We make bathroom and mobility aids, and home-care dealers keep asking us for a backless shower stool with adjustable height. It is for people who can't stand for long while washing.

1. Volume is 60,000 a year, at a factory cost of 15 euros or less, packed.
2. It carries a person of 120 kg on a soapy floor without lasting damage, also when they land 120 mm off centre towards either end.
3. It does not tip with the weight anywhere on the sitting surface, or when the user pushes on the hand holds to rise.
4. The lowest sitting height is 380 mm or less, with at least 150 mm of adjustment above it, in steps of 30 mm or less.
5. The height setting can't creep when soapy. A weak, wet hand can release it with 20 N or less.
6. The sitting surface is at least 300 x 200 mm, and no water stands on it.
7. There is a hold at each end for a hand 100 mm wide and 30 mm thick.
8. A hand-shower hose, 13 to 15 mm thick, can be parked on it.
9. At every height it stays within 600 x 600 mm of floor.
10. It weighs 3 kg or less.
11. It ships knocked down, and the user assembles it without tools.
12. Holes and slots within reach are under 8 mm or over 25 mm, so that no finger is trapped.
13. It lives in hot water, soap and bathroom cleaner. It must not rust, slide on a wet tray or mark it.

We bend, weld and machine tube, press sheet, cast light alloys, mould plastics and rubber, and coat metal. Our suppliers cover fasteners, springs, castings, foam, textiles and extrusions.

**Design reasoning**

## What a soapy floor does to the legs

A 120 kg user weighs 1,177 N. I rate the stool at 1,335 N, 13% more. Soap can take away the floor's grip, so I let the feet slide outward freely and make the frame carry all the bending.

Bending is worst at full height, where the feet stand 326 mm from the centre, or 242 mm along the seat and 218 mm across.

- Centred, each leg takes 1,335 / 4 = 334 N.
- With the load 120 mm towards one end, each near leg takes 1,335 x (242 + 120) / 484 / 2 = 499 N.
- At the lowest setting the feet stand closer in, 215 mm along the seat, and the same load puts 1,335 x (215 + 120) / 430 / 2 = 520 N on each near leg.

## Getting the load from seat to floor

| Choice | Option | Verdict |
|---|---|---|
| Frame | Legs socketed in the seat | A leg's root sees 499 N x 0.10 m = 50 Nm. Across a 36 mm thick seat that is 1.4 kN on each plastic skin, which creeps. |
| | Welded cross | Doesn't pack flat, and welding softens the aluminium at the crossing. |
| | **Two U tubes, crossed and screwed** | Pack flat; each is one bent tube. |
| Seat | Injection moulded, ribbed | 0.154 m² at about 30 MPa needs a 470-tonne press; the ribs hold dirt. |
| | **Blow moulded, hollow** | At 0.7 MPa it needs about 11 tonnes. This choice serves the cost target. |
| Height lock | Twist clamp | Holding 509 N at a soapy friction of 0.1 takes 5.1 kN of squeeze. |
| | **Sprung button in a row of holes** | Positive, and nothing to lose. |

The tubes turn down 225 mm from the centre. Upright legs there would put the feet 167 mm along and 150 mm across, inside the sitting panel's ends (176 mm) and the front edge (152 mm). With 12° of splay the feet stand at 215 and 193 mm at the lowest setting.

## Two tubes in one level

If straight tubes were stacked, the seat would rest on only one. The upper tube therefore humps 14 mm and the lower dips 13 mm, which leaves 2 mm between them for a moulded saddle. Outside the crossing both lie level in channels under the seat.

The hump stands in a recess, 1 mm clear of the unloaded seat, so the load enters the tubes from about 100 mm out:

- Crossing: 334 N x (326 − 100) mm = 75 Nm. On the drilled section of 512 mm³ that is 147 MPa.
- If the seat sags and an estimated 200 N rests on the hump, this adds 100 N x 100 mm = 10 Nm, for about 167 MPa.
- Outer screw holes, load off centre: at most 499 N x (326 − 147) mm = 89 Nm. On 462 mm³ that is 193 MPa.

6061-T6 yields at about 240 MPa, so 25 x 2 mm tube holds a steady load. A 1.5 mm wall leaves 373 mm³ and reaches 239 MPa. Steel of the same size would add 1.5 kg and break the 3 kg limit. Thinner steel could meet the weight but would rust where the buttons rub.

## Height: one chain of lengths

Holes 25.4 mm apart lift the seat 25.4 x cos 12° = 24.8 mm a step. To gain 150 mm I need seven steps, so eight holes and 178 mm of slide. A 256 mm leg then still overlaps the frame by 69 mm at full height. At the lowest setting its collar ends just under the frame's bend. That puts the tubes' axes 302 mm up and the middle of the seat at 338.5 mm.

The 7.5 mm brass pin carries up to 520 x cos 12° = 509 N in shear, or 12 MPa. Its spring carries no weight. A collar and a plug guide the leg and keep aluminium off aluminium.

## A hollow seat that doesn't fold

The seat is 508 x 304 mm with a 3 mm skin. Its ends rise about 40 mm, so water runs to the middle, where there are twelve drains. Between the drains and the hand slots the two skins would be unsupported just where a user slides on. Four deep pockets weld the lower skin to the upper one there.

Screws pull into brass inserts moulded into the lower skin, so no metal lies against the sitting skin. The frames' 8 mm holes give an M6 screw 1 mm of float. A 0.5% scatter in shrinkage moves an insert 147 x 0.005 = 0.74 mm.

## Materials and processes

| Piece | No. | Material | Process, and what it asks |
|---|---|---|---|
| Seat | 1 | HDPE | Extrusion blow moulding: even skin, round edges, drafted pockets |
| Bung | 1 | HDPE | Injection moulded, welded over the blow hole |
| Upper and lower frame | 1 each | 6061-T6, anodised | Bent as T4, aged to T6, drilled; one 50 mm bend radius |
| Cross saddle | 1 | PA6-GF30 | Injection moulded |
| Curved washer | 5 | PA6-GF30 | Injection moulded; flat back |
| Wing head | 5 | PA6-GF30 | Moulded over the bolt; plain shank to shut on |
| Button spring | 4 | 301 spring steel | Stamped and folded |
| Button | 4 | Brass C260 | Cold-headed, staked to the spring |
| Guide plug, collar | 4 each | PP | Injection moulded; snaps into cross holes |
| Leg | 4 | 6063-T6, anodised | Sawn from extruded tube, drilled in a jig |
| Foot | 4 | EPDM | Compression moulded along the socket |
| Foot washer | 4 | Stainless 304 | Stamped |

Bought: four M6 inserts, one M6 rivet nut, four M6x40 bolts and one M6x50.

## Putting it together

The factory fits the rivet nut, buttons and plugs to the frames, and collars, washers and feet to the legs. The user turns the seat over, lays in the upper frame, saddle and lower frame, and tightens five wing screws, each over its curved washer, by hand. The legs then slide on over pressed buttons. All four must be set to the same hole and every button checked.

## Check against the brief

| Need | Verdict |
|---|---|
| Cost | Not costed: the sum, packed and at 60,000 a year, has to be worked out against 15 euros before release. Served by the blow-moulded seat, plain-tube legs, and one washer and one wing head for all five screws. |
| 120 kg, also off centre | Frame met as drawn, by calculation for a steady load: 193 MPa against 240. A hard landing is to be tested. The frame yields at 1,335 x 240 / 193 = 1,660 N, only 1.4 times the user's weight, so the landing's peak force and the fatigue of the drilled holes must first be worked out, and the tube made stronger if they ask for it. Seat to be tested: I estimate 4 to 7 mm of sag and up to 5.5% strain, against about 9% at yield. |
| Tipping | Met on the whole sitting surface, with 39 mm to spare. Missed for one hand hold alone on the empty stool at every setting below the highest: at the lowest, the hold is 27 mm outside the foot centres, so 24.5 N x 215 / 27 = 195 N tips it. As it stands the user must push on both, and one who rises on a single hand can fall. Before release the tubes' bends must move out until the feet stand at least 27 mm further along the seat, which takes 541 + 2 x 27 = 595 mm of floor; the frame's stress has to be worked out again and may ask for a thicker wall. |
| Height | Met: 338.5 mm in the middle and 358 mm at the panel's ends, against 380; plus 174 mm, against 150, in steps of 24.8 mm, against 30 |
| Lock | Creep met: a pin stands in a hole. Release estimated at 11 N against 20, to be tested. |
| Sitting surface | Met: 352 mm long, 227 mm wide at its narrow ends, against 300 x 200 mm. Drainage to be tested. |
| Hand holds | Met: 124 x 34 mm, for a hand of 100 x 30 mm |
| Hose | A 15 mm hose goes in: 16 mm between the mould seams in the notch's neck. That it stays parked isn't shown, as the neck is wider than the hose. The wider notches that the finger traps ask for are to be tried with 13 and 15 mm hoses. |
| Floor space | Met as drawn: 541 x 493 mm at full height. Moving the feet out for the single-hand push leaves 600 − 595 = 5 mm, so how far the legs spread under a user has to be worked out, and the splay cut if they pass that. |
| Mass | Met: 2.5 kg against 3 |
| No tools | Met: it ships as a seat, two flat frames and four legs, joined by five wing screws and four buttons. Whether a weak, wet hand tightens the screws enough is to be tested. |
| Finger traps | Met at the drains (6.5 mm at the waist) and leg holes (7.8 mm), both under 8 mm, and at the hand slots (34 mm). Missed at the hose notches, whose 16.5 mm neck is set by the hose; they are open at the edge. Before release they must widen to over 25 mm throughout and hold the hose by their shape. Missed too in the blind pockets underneath, which narrow from 32 mm at the mouth to about 15 mm: they must by then be over 25 − 15 = 10 mm wider, and the room for that beside the hand slots has to be worked out. |
| Corrosion, sliding, marking | To be tested |

The model doesn't yet have the changes that the table asks for before release: it still has the tubes' bends too far in, and the narrow hose notches and blind pockets.

Other weak spots:

- Only the button stops a leg from being drawn right off. That suits packing, but the user must see each button out. A leg left unlocked can drop under them, so this stays open: the button needs a mark that shows only when it is fully out, and the leg a stop at full height. Neither is in the model.
- The skin beside the outer drains may blow thin. I expect about 2 mm, and the first seat will be cut open to measure it.

design.py (build123d, millimetres) builds the pieces and their assembly, and ends with product, the parts list, where each made piece names the folder of its shop programs. Its other words: bodies: what moves as one, the first standing still; joins: how the copies of a body hold; joints: a tree, each at 0 in the pose drawn; after: joints that move first; holds_by: the pair that keeps a setting, or hand, or load; lifted: off the floor for this move; flexible: thin and springy; stops: copies that meet at the end of a range; order: each copy with the way it comes from, and how far; show: about six seconds of the product at work; set: formed after fitting; comes_out: pulls right out; limbs: a latch, tab or flap that bends as part of its piece; carries: the load of its use; yearly: how many are made in a year; spec: the ratings, loads, sizes and flows of such a product.

FILE: design.py
"""Shower stool: a blow-moulded saddle seat on two crossed U tubes with four telescopic legs."""
import math

from build123d import *


# Seat. Heights are above the floor, at the lowest setting.
SEAT_L, SEAT_W, SEAT_SIDE_R, SEAT_CORNER_R, RIM_R = 508, 304, 1450, 15, 12
SEAT_TOP, SEAT_TOP_R = 336, 800
SEAT_UNDER, SEAT_UNDER_R = 300, 670
SKIN, INNER_R, NOTCH_INNER_R = 3, 2.5, 3.8
PANEL_L, PANEL_W, PANEL_SIDE_R, PANEL_CORNER_R, PANEL_H, PANEL_EDGE_R = 352, 260, 950, 12, 2.5, 2
GRAIN_L, GRAIN_W, GRAIN_H, GRAIN_PITCH = 7.5, 3, 0.5, 8
GRIP_X, GRIP_Y, GRIP_L, GRIP_W, GRIP_CORNER_R, GRIP_EDGE_R = 213, -10, 124, 34, 14, 9  # each slot lies away from its end's notch
NOTCH_X, NOTCH_Y, NOTCH_D, NOTCH_NECK, NOTCH_EDGE_R = 221, 92, 24, 16.5, 6  # takes a G1/2 shower hose, 13 to 15 mm across
SEAM_OUT, SEAM_W = 0.25, 0.6  # the trimmed parting line
DRAINS = [(46, 0), (0, 53), (45, 89), (85, 34)]  # one quarter of the pattern
DRAIN_D, DRAIN_MOUTH_R, DRAIN_DRAFT = 6.5, 4, 2  # too narrow for a finger
RECESS_L, RECESS_W, RECESS_UP, RECESS_R, RECESS_DRAFT = 196, 26, 1, 10, 3  # clears the hump, so that the seat loads the tubes near their bends
BED_EDGE_R, BED_INNER_R = (4, 3.5, 1), (3, 2.5, 2)  # at the recess, the channels and the pockets
TACK_X, TACK_Y, TACK_L, TACK_W, TACK_DRAFT = 142, 64, 94, 40, 15  # tack-offs under the seat's ends, sized at its lowest level
TACK_WELD, TACK_WELD_R, TACK_R = 5, 1.5, 3  # both skins are squeezed into the weld
NECK_D, NECK_OUT, BLOW_HOLE = 11, 0.5, 4.4  # where the air goes in
BUNG_D, BUNG_H, BUNG_STEM_D, BUNG_STEM_L = 10, 1.5, 3.4, 2.5

# Frame
TUBE_D = 25
TUBE_WALL = 2
SPAN_Z, BEND_R, SPLAY, DIAGONAL, FOOT_REACH = 302, 50, 12, 42, 289
JOG_IN, JOG_OUT, HUMP = 30, 90, 14  # the tubes pass each other by shallow bends
SCREW_REACH = 147
SCREW_HOLE, FLOAT_HOLE = 6.6, 8  # for M6; the outer holes take 0.7% of scatter in the seat's shrinkage
SADDLE_D, SADDLE_HOLE, SADDLE_H, SADDLE_WEB = 21, 13.6, 10, 2  # between the crossed tubes
NUT_D, NUT_L, NUT_HEAD_D, NUT_HEAD_H, NUT_NECK_D, NUT_THREAD_L = 9, 14, 13, 1.5, 7.2, 6.5  # M6 blind rivet nut in the upper tube

# Leg. Places ending in _S are measured up the leg's axis from the floor.
LEG_D, LEG_L = 28, 256
LEG_WALL = 1.2
HOLE_S, HOLE_PITCH, HOLES, LEG_HOLE = 55, 25.4, 8, 7.8
BUTTON_HOLE = 8  # in the frame
OVERTRAVEL = 1.5  # past the lowest setting
COLLAR_D, COLLAR_H, COLLAR_LIP, COLLAR_BORE = 32, 17, 2, 25.4
CATCH, CATCH_HOLE, CATCH_END = 0.6, 5, 10  # collar and plug snap into cross holes near their tubes' ends
PIP_D, PIP_TIP_D = 4.4, 2  # ramped both ways to strip off the core; about 100 N pulls the collar off
PLUG_RIM_D, PLUG_RIM_H, PLUG_STEM, PLUG_WALL = 25.2, 3, 13, 2
BARB_W, BARB_Z, BARB_ARM_W, SLIT = 3, 8.4, 5, 1.5
DRAFT = 1 / 100
FLANGE_D, FLANGE_H, FLANGE_R, WAIST_D, WAIST_H, WAIST_SLOPE = 57, 8, 1.5, 37.5, 3.5, 30
FOOT_TOP_S, FOOT_TOP_D, FOOT_TAPER = 37, 34, 5
SOCKET_S, SOCKET_D, SOCKET_LEAD = 8, 27, 1  # stretches over a 28 mm tube
KEY_W, KEY_H, KEY_DEPTH, KEYWAY_Z = 5, 5, 3, 2.8  # the foot goes home only with its key in the leg's notch, under the row of holes
TREAD_DS, TREAD_W, TREAD_H, TREAD_DRAFT = (18, 30, 42), 3.5, 1.5, 20  # rings on the sole
WEEP_D, GUTTER_W = 4, 4  # the leg drains through the sole, and out along the floor by four gutters
DISC_T, DISC_HOLE = 2, 6

# Snap button
BUTTON_D, BUTTON_PROUD, BUTTON_DOME_R = 7.5, 4.5, 3.6
TAIL_D, TAIL_HOLE, RIVET_D, RIVET_H = 4, 4.1, 6, 1
SPRING_T, SPRING_W, SPRING_R, SPRING_END_R = 0.8, 14, 3.2, 4
SPRING_TAB, SPRING_ARM, SPRING_WEB, SPRING_OPEN, SPRING_FREE = 12, 50, 1, 13, 6

# Wing screw: a head moulded over an ISO 4014 M6 bolt, into a closed M6 insert or, at the centre, the rivet nut
HUB_D, HUB_END_D, HUB_H = 13, 16, 13
WING_SPAN, WING_H, WING_T, WING_EDGE_R = 32, 17, 4.5, 18
WING_TURNS = [80, 80, 75, 80, 35]  # as they stand when tight
THREAD, THREAD_L, BOLT_L, CENTRE_BOLT_L, BOLT_AF, BOLT_HEAD_H, BOLT_SUNK = 6, 18, 40, 50, 10, 4, 5.5
INSERT_D, INSERT_L, INSERT_THREAD_L, INSERT_END_R = 14, 11, 10, 2  # a stock mould-in insert
GROOVE_Z, GROOVE_R, GROOVE_DEPTH = 6.5, 2, 1.5  # the seat's skin flows into the insert's groove and its undrawn knurl
WASHER_D, WASHER_T, WASHER_H = 16, 2, 4.4

DIP = HUMP - TUBE_D - SADDLE_WEB
CROWN_Z = SPAN_Z + TUBE_D / 2
BORE = TUBE_D - 2 * TUBE_WALL
LEG_S = SOCKET_S + DISC_T
TUBE_END_S = LEG_S + KEY_H + OVERTRAVEL + PLUG_RIM_H
BUTTON_S = HOLE_S + (LEG_HOLE - BUTTON_D) / 2  # it lies at the top of both holes, and swings into the play below
BUTTON_HOLE_S = BUTTON_S - (BUTTON_HOLE - BUTTON_D) / 2
CORNER_X = FOOT_REACH - SPAN_Z * math.tan(math.radians(SPLAY))
SPRING_SEAT = math.sqrt(BORE**2 - SPRING_W**2) / 2  # where the strip's edges meet the bore
BUTTON_H = LEG_D / 2 + BUTTON_PROUD - SPRING_SEAT
LEG_HOLES = [HOLE_S - LEG_S + k * HOLE_PITCH for k in range(HOLES)]
STROKE = (HOLES - 1) * HOLE_PITCH
PRESS = math.degrees((BUTTON_PROUD + LEG_WALL + 0.8) / SPRING_ARM)
PRESS_HOME = math.degrees((LEG_D / 2 + BUTTON_PROUD - BORE / 2 + 0.3) / SPRING_ARM)
ARMS = [DIAGONAL, 180 - DIAGONAL, 180 + DIAGONAL, -DIAGONAL]
LEG_FRAME = Pos(-FOOT_REACH, 0, 0) * Rot(0, SPLAY, 0)  # z up the leg, x inward
LEGS = [Rot(0, 0, a + 180) * LEG_FRAME for a in ARMS]
BUTTONS = [leg * Pos(SPRING_SEAT, 0, BUTTON_S) * Rot(0, 90, 0) for leg in LEGS]
SCREWS = [(SCREW_REACH * math.cos(math.radians(a)), SCREW_REACH * math.sin(math.radians(a))) for a in ARMS]
INSERTS = [(x, y, CROWN_Z) for x, y in SCREWS]
CROSSING_Z = SPAN_Z + HUMP - TUBE_D / 2
UP = (Align.CENTER, Align.CENTER, Align.MIN)
DOWN = (Align.CENTER, Align.CENTER, Align.MAX)


def quarters(points):
    return sorted({(i * x, j * y) for x, y in points for i in (1, -1) for j in (1, -1)})


def arch(z, radius):
    """A drum across the seat whose lowest line lies at height z."""
    return Solid.make_cylinder(radius, 2 * SEAT_W, Plane((0, -SEAT_W, z + radius), x_dir=(0, 0, 1), z_dir=(0, 1, 0)))


def arch_z(x, z, radius):
    return z + radius - math.sqrt(radius**2 - x**2)


def parting_z(x):
    return arch_z(x, (SEAT_TOP + SEAT_UNDER) / 2, (SEAT_TOP_R + SEAT_UNDER_R) / 2)


NECK = Pos(SEAT_L / 2 + NECK_OUT, 0, parting_z(SEAT_L / 2 - RIM_R)) * Rot(0, 90, 0)


def skins(builder):
    """The two large arched faces, the lower one first."""
    return builder.faces().filter_by(GeomType.CYLINDER).sort_by(SortBy.AREA)[-2:].sort_by(Axis.Z)


def barrel(length, width, side_r, inset):
    """An outline with straight ends and bowed sides."""
    with BuildSketch() as plan:
        Rectangle(length - 2 * inset, 2 * width)
        for side in (1, -1):
            with Locations((0, side * (side_r - width / 2))):
                Circle(side_r - inset, mode=Mode.INTERSECT)
    return plan.sketch


def seat_slab(inset):
    """The arched slab with its round rim, hand slots and hose notches."""
    with BuildSketch() as notches:
        with PolarLocations(0, 2), Locations((NOTCH_X, NOTCH_Y)):
            Circle(NOTCH_D / 2 + inset)
            Rectangle(SEAT_L, NOTCH_NECK + 2 * inset, align=(Align.MIN, Align.CENTER))
        fillet([v for v in notches.vertices() if NOTCH_X < abs(v.X) < SEAT_L / 2], RIM_R - inset)
    with BuildPart() as slab:
        with BuildSketch() as plan:
            add(barrel(SEAT_L, SEAT_W, SEAT_SIDE_R, inset))
            fillet(plan.vertices(), SEAT_CORNER_R - inset)
            with PolarLocations(0, 2), Locations((GRIP_X, GRIP_Y)):
                RectangleRounded(GRIP_W + 2 * inset, GRIP_L + 2 * inset, GRIP_CORNER_R + inset, mode=Mode.SUBTRACT)
        extrude(amount=2 * SEAT_TOP)
        add(arch(SEAT_UNDER + inset, SEAT_UNDER_R - inset), mode=Mode.INTERSECT)
        add(arch(SEAT_TOP - inset, SEAT_TOP_R + inset), mode=Mode.SUBTRACT)
        fillet([e for f in skins(slab) for e in f.outer_wire().edges()], RIM_R - inset)
        fillet([e for f in skins(slab) for w in f.inner_wires() for e in w.edges()], GRIP_EDGE_R - inset)
        extrude(notches.sketch, amount=2 * SEAT_TOP, mode=Mode.SUBTRACT)
        fillet(slab.edges(Select.NEW), max(NOTCH_EDGE_R - inset, NOTCH_INNER_R))
    return slab.part


def seat_seam():
    """The parting line round the rim, which runs level beyond the arch."""
    x = SEAT_L / 2 - RIM_R
    with BuildPart() as seam:
        with BuildSketch(Plane.XZ):
            with BuildLine():
                middle = ThreePointArc(*[(k * x, parting_z(k * x)) for k in (-1, 0, 1)])
                PolarLine(middle @ 0, 2 * RIM_R, 180)
                PolarLine(middle @ 1, 2 * RIM_R, 0)
            trace(line_width=SEAM_W)
        extrude(amount=SEAT_W, both=True)
        add(seat_slab(-SEAM_OUT), mode=Mode.INTERSECT)
        add(seat_slab(SKIN / 2), mode=Mode.SUBTRACT)
    return seam.solids().sort_by(SortBy.VOLUME)[-1]


def seat_panel(inset):
    """The raised panel; on the inside of the skin its step is a slope."""
    with BuildPart() as panel:
        with BuildSketch() as pad:
            add(barrel(PANEL_L + inset / 3, PANEL_W, PANEL_SIDE_R, inset / 6))
            fillet(pad.vertices(), PANEL_CORNER_R)
        extrude(amount=2 * SEAT_TOP)
        add(arch(SEAT_TOP - 3 * SKIN, SEAT_TOP_R + 3 * SKIN), mode=Mode.INTERSECT)
        add(arch(SEAT_TOP + PANEL_H - inset, SEAT_TOP_R - PANEL_H + inset), mode=Mode.SUBTRACT)
        if inset:
            chamfer(skins(panel)[-1].edges(), SKIN)
        fillet(skins(panel)[-1].edges(), inset or PANEL_EDGE_R)
    return panel.part


def seat_bed(inset):
    """What is sunk into the underside: a recess for the hump, two tube channels, and the inserts' pockets."""
    with BuildPart() as recess:
        with BuildSketch(Plane.XY.offset(CROWN_Z + HUMP + RECESS_UP + inset)):
            SlotOverall(RECESS_L + 2 * inset, RECESS_W + 2 * inset, rotation=DIAGONAL)
        extrude(amount=-2 * TUBE_D, taper=-RECESS_DRAFT)
        fillet(recess.faces().sort_by(Axis.Z)[-1].edges(), RECESS_R + inset)
    with BuildPart() as channels:
        with Locations(*[Location((0, 0, SPAN_Z), (0, 0, a)) for a in ARMS[:2]]):
            Cylinder(TUBE_D / 2 + inset, SEAT_L, rotation=(0, 90, 0))
    with BuildPart() as pocket:
        with Locations((0, 0, INSERT_L + inset)):
            Cylinder(INSERT_D / 2 + inset, 2 * INSERT_L, align=DOWN)
        fillet(pocket.faces().sort_by(Axis.Z)[-1].edges(), INSERT_END_R + inset)
        with Locations((0, 0, GROOVE_Z)):
            Torus(INSERT_D / 2 + inset + GROOVE_R - GROOVE_DEPTH / (2.5 if inset else 1), GROOVE_R, mode=Mode.SUBTRACT)
    return recess.part, channels.part, [Pos(p) * pocket.part for p in INSERTS]


def seat_tacks(inset):
    """Four pockets in the underside, whose floors weld to the sitting skin and carry it between the drains and the hand slots."""
    lift = PANEL_H - TACK_WELD + inset
    with BuildPart() as tack:
        with BuildSketch(Plane.XY.offset(SEAT_UNDER)), Locations((TACK_X, TACK_Y)):
            SlotOverall(TACK_L + 2 * inset, TACK_W + 2 * inset, rotation=90)
        extrude(amount=parting_z(SEAT_L / 2) - SEAT_UNDER, taper=TACK_DRAFT)
        add(arch(SEAT_TOP + lift, SEAT_TOP_R - lift), mode=Mode.SUBTRACT)
        fillet(tack.faces().sort_by(Axis.Z)[-1].edges(), TACK_R + inset)
        mirror(about=Plane.XZ)
        mirror(about=Plane.YZ)
    return tack.part


def seat_body(inset=0):
    """The seat as a solid; with an inset, the air inside its skin."""
    waist, reach = DRAIN_D / 2 + inset, SEAT_TOP - SEAT_UNDER
    with BuildPart() as seat:
        add(seat_slab(inset))
        add(seat_panel(inset))
        if inset:
            fillet(seat.edges(Select.NEW), SKIN)
        # Drain holes, narrowest at the parting
        with Locations(*[(x, y, parting_z(x)) for x, y in quarters(DRAINS)]), Locations(Rot(0, 0, 0), Rot(180, 0, 0)):
            Cone(waist, waist + reach * math.tan(math.radians(DRAIN_DRAFT)), reach, align=UP, mode=Mode.SUBTRACT)
        fillet([e for f in skins(seat) for w in f.inner_wires() if w.length < 10 * DRAIN_D for e in w.edges()], max(DRAIN_MOUTH_R - inset, INNER_R))
        for hollow, radius in zip(seat_bed(inset), BED_INNER_R if inset else BED_EDGE_R):
            add(hollow, mode=Mode.SUBTRACT)
            fillet(seat.edges(Select.NEW), radius)
        add(seat_tacks(inset), mode=Mode.SUBTRACT)
        rims = seat.edges(Select.NEW)
        fillet([e for e in rims if e.center().Z < SEAT_TOP], INNER_R if inset else TACK_R)
        if inset:
            fillet([e for e in rims if e.center().Z > SEAT_TOP], TACK_WELD_R)
        if not inset:
            with Locations(NECK):
                Cylinder(NECK_D / 2, SKIN, align=DOWN)
    return seat.part


def seat_grain():
    """Low rounded ridges that lie every way, all over the panel."""
    along, across = ((size**2 / 4 + GRAIN_H**2) / (2 * GRAIN_H) for size in (GRAIN_L, GRAIN_W))
    with BuildPart() as ridge:
        with Locations((0, 0, GRAIN_H - along)):
            Torus(along - across, across, rotation=(90, 0, 0))
        split(bisect_by=Plane.XY.offset(-0.1))
    field, radius = barrel(PANEL_L, PANEL_W, PANEL_SIDE_R, GRAIN_L).face(), SEAT_TOP_R - PANEL_H
    grid = [place.position for place in HexLocations(GRAIN_PITCH / 2, PANEL_L // GRAIN_PITCH * 6 // 5, PANEL_W // GRAIN_PITCH).local_locations]
    spots = [p for p in grid if field.is_inside(p) and all(math.dist((p.X, p.Y), hole) > DRAIN_D / 2 + DRAIN_MOUTH_R + GRAIN_PITCH / 2 + 1 for hole in quarters(DRAINS))]
    return [Pos(0, p.Y, SEAT_TOP + SEAT_TOP_R) * Rot(0, -math.degrees(math.asin(p.X / radius)), 0) * Pos(0, 0, -radius) * Rot(0, 0, 37 * k * k) * ridge.part
            for k, p in enumerate(spots)]


def make_seat():
    with BuildPart() as seat:
        add(seat_body())
        add(seat_body(SKIN), mode=Mode.SUBTRACT)
        add(seat_seam())
        # The blow hole widens inward
        with Locations(NECK):
            Cylinder(BLOW_HOLE / 2, 2 * SKIN, align=DOWN, mode=Mode.SUBTRACT)
        with Locations(NECK * Pos(0, 0, -1.3)):
            Cone(NECK_D / 2, BLOW_HOLE / 2 - 0.3, SKIN + 0.2, align=DOWN, mode=Mode.SUBTRACT)
        add(seat_grain())
    return seat.part


def make_bung():  # seals the blow hole
    with BuildPart() as bung:
        Cylinder(BUNG_D / 2, BUNG_H, align=UP)
        fillet(bung.faces().sort_by(Axis.Z)[-1].edges(), BUNG_H / 2)
        Cone(BUNG_STEM_D / 2 - 0.3, BUNG_STEM_D / 2, BUNG_STEM_L, align=DOWN)
    return bung.part


def frame_corners(jog):
    """The corners (x, z) of a U's centre line, about the middle of its span."""
    end = (LEG_FRAME * Pos(0, 0, TUBE_END_S)).position
    half = [(end.X, end.Z - SPAN_Z), (-CORNER_X, 0), (-JOG_OUT, 0), (-JOG_IN, jog)]
    return half + [(-x, z) for x, z in reversed(half)]


def make_frame(jog):
    leg = Pos(0, 0, -SPAN_Z) * LEG_FRAME
    with BuildPart() as frame:
        with BuildLine(Plane.XZ):
            FilletPolyline(*frame_corners(jog), radius=BEND_R)
        with BuildSketch(leg * Pos(0, 0, TUBE_END_S)):
            Circle(TUBE_D / 2)
            Circle(BORE / 2, mode=Mode.SUBTRACT)
        sweep()
        with PolarLocations(SCREW_REACH, 2):
            Cylinder(FLOAT_HOLE / 2, 2 * TUBE_D, mode=Mode.SUBTRACT)
        with PolarLocations(0, 2), Locations(leg * Pos(0, 0, BUTTON_HOLE_S) * Rot(0, 90, 0)):
            Cylinder(BUTTON_HOLE / 2, TUBE_D, align=UP, mode=Mode.SUBTRACT)
        with PolarLocations(0, 2), Locations(leg * Pos(0, 0, TUBE_END_S + CATCH_END) * Rot(90, 0, 0)):
            Cylinder(CATCH_HOLE / 2, 2 * TUBE_D, mode=Mode.SUBTRACT)
    return frame.part


def make_upper_frame():
    with BuildPart() as frame:
        add(make_frame(HUMP))
        with Locations((0, 0, HUMP)):
            Cylinder(NUT_D / 2, TUBE_D, align=DOWN, mode=Mode.SUBTRACT)
    return frame.part


def make_lower_frame():
    with BuildPart() as frame:
        add(make_frame(DIP))
        with Locations((0, 0, DIP)):
            Cylinder(SCREW_HOLE / 2, 2 * TUBE_D, mode=Mode.SUBTRACT)
    return frame.part


def make_saddle():
    """A ring round the rivet nut's head, hollowed for one tube above and one below."""
    r, bore, taper = SADDLE_D / 2, SADDLE_HOLE / 2, SADDLE_H * DRAFT
    with BuildPart() as saddle:
        Cone(r, r - taper, SADDLE_H / 2, align=UP)
        Cone(bore, bore + taper, SADDLE_H / 2, align=UP, mode=Mode.SUBTRACT)
        mirror(about=Plane.XY)
        with Locations(*[Location((0, 0, side * (SADDLE_WEB + TUBE_D) / 2), (0, 0, side * DIAGONAL)) for side in (1, -1)]):
            Cylinder(TUBE_D / 2, 2 * SADDLE_D, rotation=(0, 90, 0), mode=Mode.SUBTRACT)
    return saddle.part


def make_rivet_nut():
    """The head's underside is z = 0. Its neck, which folds to a collar behind the tube's wall, is drawn straight."""
    with BuildPart() as nut:
        Cylinder(NUT_HEAD_D / 2, NUT_HEAD_H, align=DOWN)
        Cylinder(NUT_D / 2, NUT_L, align=UP)
        Cylinder(THREAD / 2, 2 * NUT_L, mode=Mode.SUBTRACT)
        Cylinder(NUT_NECK_D / 2, 2 * (NUT_L - NUT_THREAD_L), mode=Mode.SUBTRACT)
    return nut.part


def make_leg():
    with BuildPart() as leg:
        with BuildSketch():
            Circle(LEG_D / 2)
            Circle(LEG_D / 2 - LEG_WALL, mode=Mode.SUBTRACT)
        extrude(amount=LEG_L)
        with Locations(*[Pos(0, 0, z) * Rot(0, 90, 0) for z in (KEYWAY_Z, *LEG_HOLES)]):
            Cylinder(LEG_HOLE / 2, LEG_D, align=UP, mode=Mode.SUBTRACT)
        with Locations(Pos(0, 0, LEG_L - CATCH_END) * Rot(90, 0, 0)):
            Cylinder(CATCH_HOLE / 2, 2 * LEG_D, mode=Mode.SUBTRACT)
    return leg.part


def make_collar():
    """The lip's underside, which sits on the leg, is z = 0; two pips snap into the leg."""
    skirt = COLLAR_H - COLLAR_LIP
    with BuildPart() as collar:
        with Locations((0, 0, -skirt)):
            Cone(COLLAR_D / 2, COLLAR_D / 2 - COLLAR_H * DRAFT, COLLAR_H, align=UP)
        fillet(collar.faces().sort_by(Axis.Z)[-1].edges(), 0.8)
        Cylinder(COLLAR_BORE / 2, COLLAR_LIP, align=UP, mode=Mode.SUBTRACT)
        Cone(LEG_D / 2 + skirt * DRAFT, LEG_D / 2, skirt, align=DOWN, mode=Mode.SUBTRACT)
        chamfer(collar.faces().sort_by(Axis.Z)[0].inner_wires()[0].edges(), 0.5)
        with PolarLocations(0, 2), Locations(Pos(0, LEG_D / 2 - CATCH, -CATCH_END) * Rot(90, 0, 0)):
            Cone(PIP_D / 2, PIP_TIP_D / 2, 1.5 * CATCH, align=DOWN)
    return collar.part

def make_plug():
    """A split guide bush with two barbed arms; the rim's shoulder, which meets the tube's end, is z = 0."""
    r, height = BORE / 2, PLUG_RIM_H + PLUG_STEM
    with BuildPart() as plug:
        Cylinder(PLUG_RIM_D / 2, PLUG_RIM_H, align=DOWN)
        chamfer(plug.faces().sort_by(Axis.Z)[0].edges(), 0.8)
        Cone(r, r - PLUG_STEM * DRAFT, PLUG_STEM, align=UP)
        chamfer(plug.faces().sort_by(Axis.Z)[-1].edges(), 0.5)
        with Locations((0, 0, -PLUG_RIM_H)):
            Cone(r - PLUG_WALL - height * DRAFT, r - PLUG_WALL, height, align=UP, mode=Mode.SUBTRACT)
        with BuildSketch(), GridLocations(BARB_ARM_W + SLIT, 0, 2, 1):
            Rectangle(SLIT, TUBE_D)
        extrude(amount=PLUG_STEM, taper=-1, mode=Mode.SUBTRACT)
        with BuildSketch(Plane.YZ), Locations((0, BARB_Z)):
            Polygon((r - 1, 0), (r + CATCH, 0), (r + CATCH, 0.5), (r - 1, PLUG_STEM - BARB_Z), align=None)
            mirror(about=Plane.YZ)
        extrude(amount=BARB_W / 2, both=True)
        # Windows in the rim, under the barbs
        with GridLocations(0, 2 * r + PLUG_RIM_H, 1, 2):
            Box(BARB_ARM_W - 1, PLUG_RIM_H, PLUG_RIM_H, align=DOWN, mode=Mode.SUBTRACT)
    return plug.part


def make_foot():
    """The socket stands along z like the leg; the flange leans, so that it lies flat on the floor."""
    floor = Plane.XY.rotated((0, -SPLAY, 0))
    with BuildPart() as flange:
        with Locations((0, 0, TREAD_H)):
            Cylinder(FLANGE_D / 2, FLANGE_H - TREAD_H, align=UP)
        fillet(flange.edges().filter_by(GeomType.CIRCLE), FLANGE_R)
        with Locations(((FLANGE_H + WAIST_H) * math.tan(math.radians(SPLAY)), 0, FLANGE_H)):
            Cone(WAIST_D / 2 + WAIST_H * math.tan(math.radians(WAIST_SLOPE)), WAIST_D / 2, WAIST_H, align=UP)
        fillet(flange.faces().filter_by(Axis.Z).sort_by(Axis.Z)[1].inner_wires()[0].edges(), WAIST_H)
        with BuildSketch():
            for ring in reversed(TREAD_DS):
                Circle((ring + TREAD_W) / 2)
                Circle((ring - TREAD_W) / 2, mode=Mode.SUBTRACT)
            for angle in (45, -45):
                Rectangle(FLANGE_D, GUTTER_W, rotation=angle, mode=Mode.SUBTRACT)
        extrude(amount=TREAD_H, taper=-TREAD_DRAFT)
    with BuildPart() as foot:
        Cone(FOOT_TOP_D / 2 + FOOT_TOP_S * math.tan(math.radians(FOOT_TAPER)), FOOT_TOP_D / 2, FOOT_TOP_S, align=UP)
        split(bisect_by=floor.offset(FLANGE_H + WAIST_H))
        fillet(foot.faces().filter_by(GeomType.PLANE).edges(), FLANGE_R / 2)
        add(floor * flange.part)
        with Locations((0, 0, SOCKET_S)):
            Cylinder(SOCKET_D / 2, FOOT_TOP_S, align=UP, mode=Mode.SUBTRACT)
            Cylinder(WEEP_D / 2, FOOT_TOP_S, mode=Mode.SUBTRACT)
        chamfer(foot.faces().sort_by(Axis.Z)[-1].inner_wires()[0].edges(), SOCKET_LEAD)
        # The key, which also keeps the washer in
        with Locations((SOCKET_D / 2, 0, LEG_S)):
            Box(2 * KEY_DEPTH, KEY_W, KEY_H, align=UP)
    return foot.part


def make_disc():  # keeps the tube from cutting the rubber
    with BuildPart() as disc:
        with BuildSketch():
            Circle(LEG_D / 2)
            Circle(DISC_HOLE / 2, mode=Mode.SUBTRACT)
        extrude(amount=DISC_T)
    return disc.part


def make_button():
    """The shoulder that sits on the spring is z = 0."""
    with BuildPart() as button:
        Cylinder(BUTTON_D / 2, BUTTON_H, align=UP)
        fillet(button.faces().sort_by(Axis.Z)[-1].edges(), BUTTON_DOME_R)
        Cylinder(TAIL_D / 2, SPRING_T, align=DOWN)
        with Locations((0, 0, -SPRING_T)):
            Cylinder(RIVET_D / 2, RIVET_H, align=DOWN)
    return button.part


def spring_back_arm():
    """Length of the straight that reaches across to the far wall."""
    r, slope = SPRING_R + SPRING_T, math.radians(SPRING_OPEN)
    return (2 * SPRING_SEAT - r - SPRING_WEB - r * math.cos(slope)) / math.sin(slope)


def make_spring():
    """As fitted. The button stands on z = 0 at the origin, and the V closes toward -x."""
    r = SPRING_R + SPRING_T / 2
    with BuildPart() as spring:
        with BuildSketch(Plane.XZ):
            with BuildLine():
                arm = Line((SPRING_TAB, -SPRING_T / 2), (-SPRING_ARM, -SPRING_T / 2))
                first = JernArc(arm @ 1, arm % 1, r, 90)
                web = PolarLine(first @ 1, SPRING_WEB, -90)
                second = JernArc(web @ 1, web % 1, r, 90 - SPRING_OPEN)
                PolarLine(second @ 1, spring_back_arm(), -SPRING_OPEN)
            trace(line_width=SPRING_T)
        extrude(amount=SPRING_W / 2, both=True)
        fillet([e for e in spring.edges() if abs(e.length - SPRING_T) < 0.01 and e.center().X > -SPRING_ARM / 2], SPRING_END_R)
        Cylinder(TAIL_HOLE / 2, 4 * SPRING_T, mode=Mode.SUBTRACT)
    return spring.part


def make_washer():
    """A saddle for a tube that runs along x, with a flat back for the wing head; z = 0 is the tube's crown."""
    r, bore, taper = WASHER_D / 2, SCREW_HOLE / 2, 2 * WASHER_H * DRAFT
    with BuildPart() as washer:
        with Locations((0, 0, WASHER_T)):
            Cone(r - taper, r, WASHER_H, align=DOWN)
            Cone(bore + taper, bore, WASHER_H, align=DOWN, mode=Mode.SUBTRACT)
        with Locations((0, 0, -TUBE_D / 2)):
            Cylinder(TUBE_D / 2, 2 * WASHER_D, rotation=(0, 90, 0), mode=Mode.SUBTRACT)
    return washer.part


def make_bolt(length=BOLT_L):
    with BuildPart() as bolt:
        with BuildSketch():
            RegularPolygon(BOLT_AF / 2, 6, major_radius=False)
        extrude(amount=BOLT_HEAD_H)
        Cylinder(THREAD / 2, length, align=DOWN)
        chamfer(bolt.faces().sort_by(Axis.Z)[0].edges(), 0.6)
    return bolt.part


def wing_body():
    """The face that bears on the washer is z = 0."""
    tip = WING_SPAN / 2
    with BuildPart() as head:
        with BuildSketch(Plane.XZ) as wings:
            with BuildLine():
                Polyline((0, HUB_H - 2), (tip / 4, HUB_H - 2), (tip / 2, WING_H), (tip, WING_H))
                RadiusArc((tip, WING_H), (tip / 4, 2), WING_EDGE_R)
                Polyline((tip / 4, 2), (0, 2), (0, HUB_H - 2))
            make_face()
            fillet(wings.vertices().group_by(Axis.Y)[-1], 3)
            mirror(about=Plane.YZ)
        extrude(amount=WING_T / 2, both=True)
        fillet(head.faces().filter_by(Axis.Y).edges(), 1.5)
        with BuildSketch(Plane.XZ) as hub:
            Polygon((0, 0), (HUB_D / 2, 0), (HUB_END_D / 2, HUB_H - 1), (0, HUB_H), align=None)
            fillet(hub.vertices().sort_by(Axis.X)[-1], 1.5)
        revolve()
    return head.part


def make_wing_head():
    with BuildPart() as head:
        add(wing_body())
        with Locations((0, 0, BOLT_SUNK)):
            add(make_bolt(), mode=Mode.SUBTRACT)
    return head.part


def make_insert():
    with BuildPart() as insert:
        Cylinder(INSERT_D / 2, INSERT_L, align=UP)
        fillet(insert.faces().sort_by(Axis.Z)[-1].edges(), INSERT_END_R)
        with Locations((0, 0, GROOVE_Z)):
            Torus(INSERT_D / 2 + GROOVE_R - GROOVE_DEPTH, GROOVE_R, mode=Mode.SUBTRACT)
        Cylinder(THREAD / 2, INSERT_THREAD_L, align=UP, mode=Mode.SUBTRACT)
    return insert.part


if __name__ == "__main__":
    seats = [(x, y, SPAN_Z - TUBE_D / 2) for x, y in SCREWS] + [(0, 0, SPAN_Z + DIP - TUBE_D / 2)]
    washers = [Pos(p) * Rot(180, 0, -a) for p, a in zip(seats, [*ARMS, -DIAGONAL])]
    heads = [Pos(p) * Rot(180, 0, a) * Pos(0, 0, WASHER_T) for p, a in zip(seats, WING_TURNS)]
    leg, collar, plug, foot, disc = make_leg(), make_collar(), make_plug(), make_foot(), make_disc()
    button, spring, washer, bolt, head, insert = make_button(), make_spring(), make_washer(), make_bolt(), make_wing_head(), make_insert()
    assembly = Compound(children=[
        Location() * make_seat(),  # Seat-1
        NECK * make_bung(),  # Bung-1
        *[Pos(p) * insert for p in INSERTS],  # Insert
        Location((0, 0, SPAN_Z), (0, 0, DIAGONAL)) * make_upper_frame(),  # Upper frame-1
        Pos(0, 0, CROSSING_Z) * make_rivet_nut(),  # Rivet nut-1
        Pos(0, 0, CROSSING_Z - SADDLE_WEB / 2) * make_saddle(),  # Cross saddle-1
        Location((0, 0, SPAN_Z), (0, 0, -DIAGONAL)) * make_lower_frame(),  # Lower frame-1
        *[place * washer for place in washers],  # Curved washer
        *[place * head for place in heads],  # Wing head
        *[place * Pos(0, 0, BOLT_SUNK) * bolt for place in heads[:4]],  # Wing bolt
        heads[4] * Pos(0, 0, BOLT_SUNK) * make_bolt(CENTRE_BOLT_L),  # Centre bolt-1
        *[place * spring for place in BUTTONS],  # Button spring
        *[place * button for place in BUTTONS],  # Button
        *[place * Pos(0, 0, TUBE_END_S) * plug for place in LEGS],  # Guide plug
        *[place * Pos(0, 0, LEG_S) * leg for place in LEGS],  # Leg
        *[place * Pos(0, 0, LEG_S + LEG_L) * collar for place in LEGS],  # Collar
        *[place * Pos(0, 0, SOCKET_S) * disc for place in LEGS],  # Foot washer
        *[place * foot for place in LEGS],  # Foot
    ])

BLUE, DARK = "#1f5a70 plastic", "#1d3547 plastic"
FOUR, FIVE = range(1, 5), range(1, 6)
downs = [-Plane(place).z_dir for place in LEGS]
inwards = [Plane(place).x_dir for place in LEGS]
bolts = [*(f"Wing bolt-{n}" for n in FOUR), "Centre bolt-1"]
gutter_mouth = (LEGS[0] * Rot(0, -SPLAY, 0) * Rot(0, 0, 45) * Pos(TREAD_DS[-1] / 2, 0, TREAD_H / 2)).position
frames = ["Upper frame-1", "Lower frame-1"] * 2


def on_button(n, x, z):
    return (BUTTONS[n - 1] * Pos(x, 0, z)).position


def spring_root(n):
    return {"at": on_button(n, -SPRING_ARM, -SPRING_T / 2), "axis": Plane(LEGS[n - 1]).y_dir}


def bought_bolt(length):
    return {"bought": f"hexagon bolt ISO 4014 M6x{length}, A2", "material": "stainless steel 304", "finish": "stainless steel",
            "threads": [{"male": True, "d": THREAD, "pitch": 1, "from": [0, 0, THREAD_L - length], "to": [0, 0, -length]}]}


def leg_steps(n):
    down = downs[n - 1]
    return [{"put": [f"@outer leg {n}"], "from": down, "travel": LEG_L + 20},
            {"put": [f"@snap {n}"], "turn": {**spring_root(n), "angle": PRESS_HOME}, "from": down, "travel": 110},
            *({"put": [f"{piece}-{n}"], "from": down, "travel": 45} for piece in ("Guide plug", "Foot washer", "Foot"))]


product = {
    "name": "Height-adjustable shower stool",
    "yearly": 60000,
    "pieces": {
        "Seat": {"folder": "seat", "material": "HDPE", "finish": BLUE},
        "Bung": {"folder": "bung", "material": "HDPE", "finish": BLUE},
        "Insert": {"bought": "closed-end knurled brass mould-in insert M6, 14 x 11, grooved", "material": "brass", "finish": "brass", "grams": 10,
                   "threads": [{"male": False, "d": THREAD, "pitch": 1, "from": [0, 0, 0], "to": [0, 0, INSERT_THREAD_L]}]},
        "Upper frame": {"folder": "upper_frame", "material": "aluminium 6061-T6", "finish": "anodised aluminium"},
        "Lower frame": {"folder": "lower_frame", "material": "aluminium 6061-T6", "finish": "anodised aluminium"},
        "Rivet nut": {"bought": "blind rivet nut M6, flat head, sheet 0.5-3, A2", "material": "stainless steel 304", "finish": "stainless steel", "grams": 4.3,
                      "threads": [{"male": False, "d": THREAD, "pitch": 1, "from": [0, 0, NUT_L - NUT_THREAD_L], "to": [0, 0, NUT_L]}]},
        "Cross saddle": {"folder": "cross_saddle", "material": "PA6-GF30", "finish": DARK},
        "Curved washer": {"folder": "curved_washer", "material": "PA6-GF30", "finish": DARK},
        "Wing head": {"folder": "wing_head", "material": "PA6-GF30", "finish": DARK},
        "Wing bolt": bought_bolt(BOLT_L),
        "Centre bolt": bought_bolt(CENTRE_BOLT_L),
        "Button spring": {"folder": "button_spring", "material": "stainless spring steel 301", "finish": "stainless steel", "flexible": True},
        "Button": {"folder": "button", "material": "brass C260", "finish": "brass", "set": True},
        "Guide plug": {"folder": "guide_plug", "material": "PP", "finish": "white plastic"},
        "Leg": {"folder": "leg", "material": "aluminium 6063-T6", "finish": "anodised aluminium"},
        "Collar": {"folder": "collar", "material": "PP", "finish": BLUE},
        "Foot washer": {"folder": "foot_washer", "material": "stainless steel 304", "finish": "stainless steel"},
        "Foot": {"folder": "foot", "material": "rubber EPDM", "finish": "#2b5568 rubber"},
    },
    "bodies": {
        "frame": ["Seat-1"],
        **{f"leg {n}": [f"Leg-{n}", f"Collar-{n}", f"Foot-{n}", f"Foot washer-{n}"] for n in FOUR},
    },
    "joins": [
        ["Bung-1", "Seat-1", "weld"],  # by hot plate
        *[["Seat-1", f"Insert-{n}", "overmould"] for n in FOUR],
        ["Rivet nut-1", "Upper frame-1", "crimp"],
        *[[f"Wing head-{n}", bolts[n - 1], "overmould"] for n in FIVE],
        *[[f"Button-{n}", f"Button spring-{n}", "stake"] for n in FOUR],
        *[[f"Button spring-{n}", frames[n - 1], "snap"] for n in FOUR],  # held by its spread in the bore and its button in the hole
        *[[f"Guide plug-{n}", frames[n - 1], "snap"] for n in FOUR],
        *[[f"Collar-{n}", f"Leg-{n}", "snap"] for n in FOUR],
        *[[f"Foot-{n}", f"Leg-{n}", "press"] for n in FOUR],
        *[[f"Foot washer-{n}", f"Foot-{n}", "press"] for n in FOUR],
    ],
    "joints": [{"name": f"height {n}", "type": "slide", "on": "frame", "moves": f"leg {n}", "at": on_button(n, 0, -SPRING_SEAT),
                "axis": downs[n - 1], "range": [-OVERTRAVEL, STROKE], "after": {f"press {n}": PRESS},
                "holds_by": [f"Button-{n}", f"Leg-{n}"], "comes_out": True, "lifted": True} for n in FOUR],
    "stops": [{"joint": f"height {n}", "at": -OVERTRAVEL, "between": [f"Guide plug-{n}", f"Foot-{n}"]} for n in FOUR],
    # A thumb presses the button flush, and the leg's wall cams its dome the rest of the way.
    # The whole V gives, not one arm about a hinge: 6 N at rest and 11 N at release
    "limbs": [{"name": f"press {n}", "of": f"Button spring-{n}", "with": [f"Button-{n}"],
               "box": [[-SPRING_ARM, -SPRING_W, -2 * SPRING_T], [SPRING_TAB + 1, SPRING_W, 1]],
               **spring_root(n), "range": [0, PRESS]} for n in FOUR],
    "order": [
        {"put": ["Seat-1"]},
        {"put": [f"Insert-{n}" for n in FOUR], "from": [0, 0, -1], "travel": 40},  # they stand in the seat's mould, and are not pushed in
        {"put": ["Bung-1"], "from": [1, 0, 0], "travel": 10},
        *[{"group": f"snap {n}", "steps": [{"put": [f"Button spring-{n}"]}, {"put": [f"Button-{n}"], "from": inwards[n - 1], "travel": 10}]} for n in FOUR],
        *[{"group": f"outer leg {n}", "steps": [{"put": [f"Leg-{n}"]}, {"put": [f"Collar-{n}"], "from": -downs[n - 1], "travel": 25}]} for n in FOUR],
        # In the works, springs and plugs go into the bare frames; the legs, feet fitted, slide on last over pressed buttons
        {"group": "upper half", "steps": [{"put": ["Upper frame-1"]}, {"put": ["Rivet nut-1"], "from": [0, 0, -1], "travel": 20}, *leg_steps(1), *leg_steps(3)]},
        {"group": "lower half", "steps": [{"put": ["Lower frame-1"]}, *leg_steps(2), *leg_steps(4)]},
        {"put": ["@upper half"], "from": [0, 0, -1], "travel": 60},
        {"put": ["Cross saddle-1"], "from": [0, 0, -1], "travel": 20},
        {"put": ["@lower half"], "from": [0, 0, -1], "travel": 60},
        {"put": [f"Curved washer-{n}" for n in FIVE], "from": [0, 0, -1], "travel": 20},
        # Each head is moulded round its bolt, not pushed on
        *[step for n in reversed(FIVE) for step in (
            {"group": f"wing screw {n}", "steps": [{"put": [bolts[n - 1]]}, {"put": [f"Wing head-{n}"], "from": [0, 0, -1], "travel": WING_H}]},
            {"put": [f"@wing screw {n}"], "from": [0, 0, -1], "travel": 70})],
    ],
    "show": [
        {"move": {f"press {n}": PRESS for n in FOUR}, "seconds": 0.6},
        {"move": {f"height {n}": STROKE for n in FOUR}, "seconds": 1.8},
        {"move": {f"press {n}": 0 for n in FOUR}, "seconds": 0.6},
        {"move": {f"press {n}": PRESS for n in FOUR}, "seconds": 0.6},
        {"move": {f"height {n}": 0 for n in FOUR}, "seconds": 1.8},
        {"move": {f"press {n}": 0 for n in FOUR}, "seconds": 0.6},
    ],
    "carries": [{"on": ["Seat-1"], "newtons": 1335}],
    "spec": {"size": [SEAT_L, None, None], "grams": 2500,
             "flows": [{"of": "water", "bar": 0, "in": [*DRAINS[1], SEAT_TOP], "out": [*DRAINS[1], SEAT_UNDER + 2], "bore": 6},
                       {"of": "water", "bar": 0, "in": (LEGS[0] * Pos(0, 0, TUBE_END_S)).position, "out": gutter_mouth, "bore": 3}]},
}
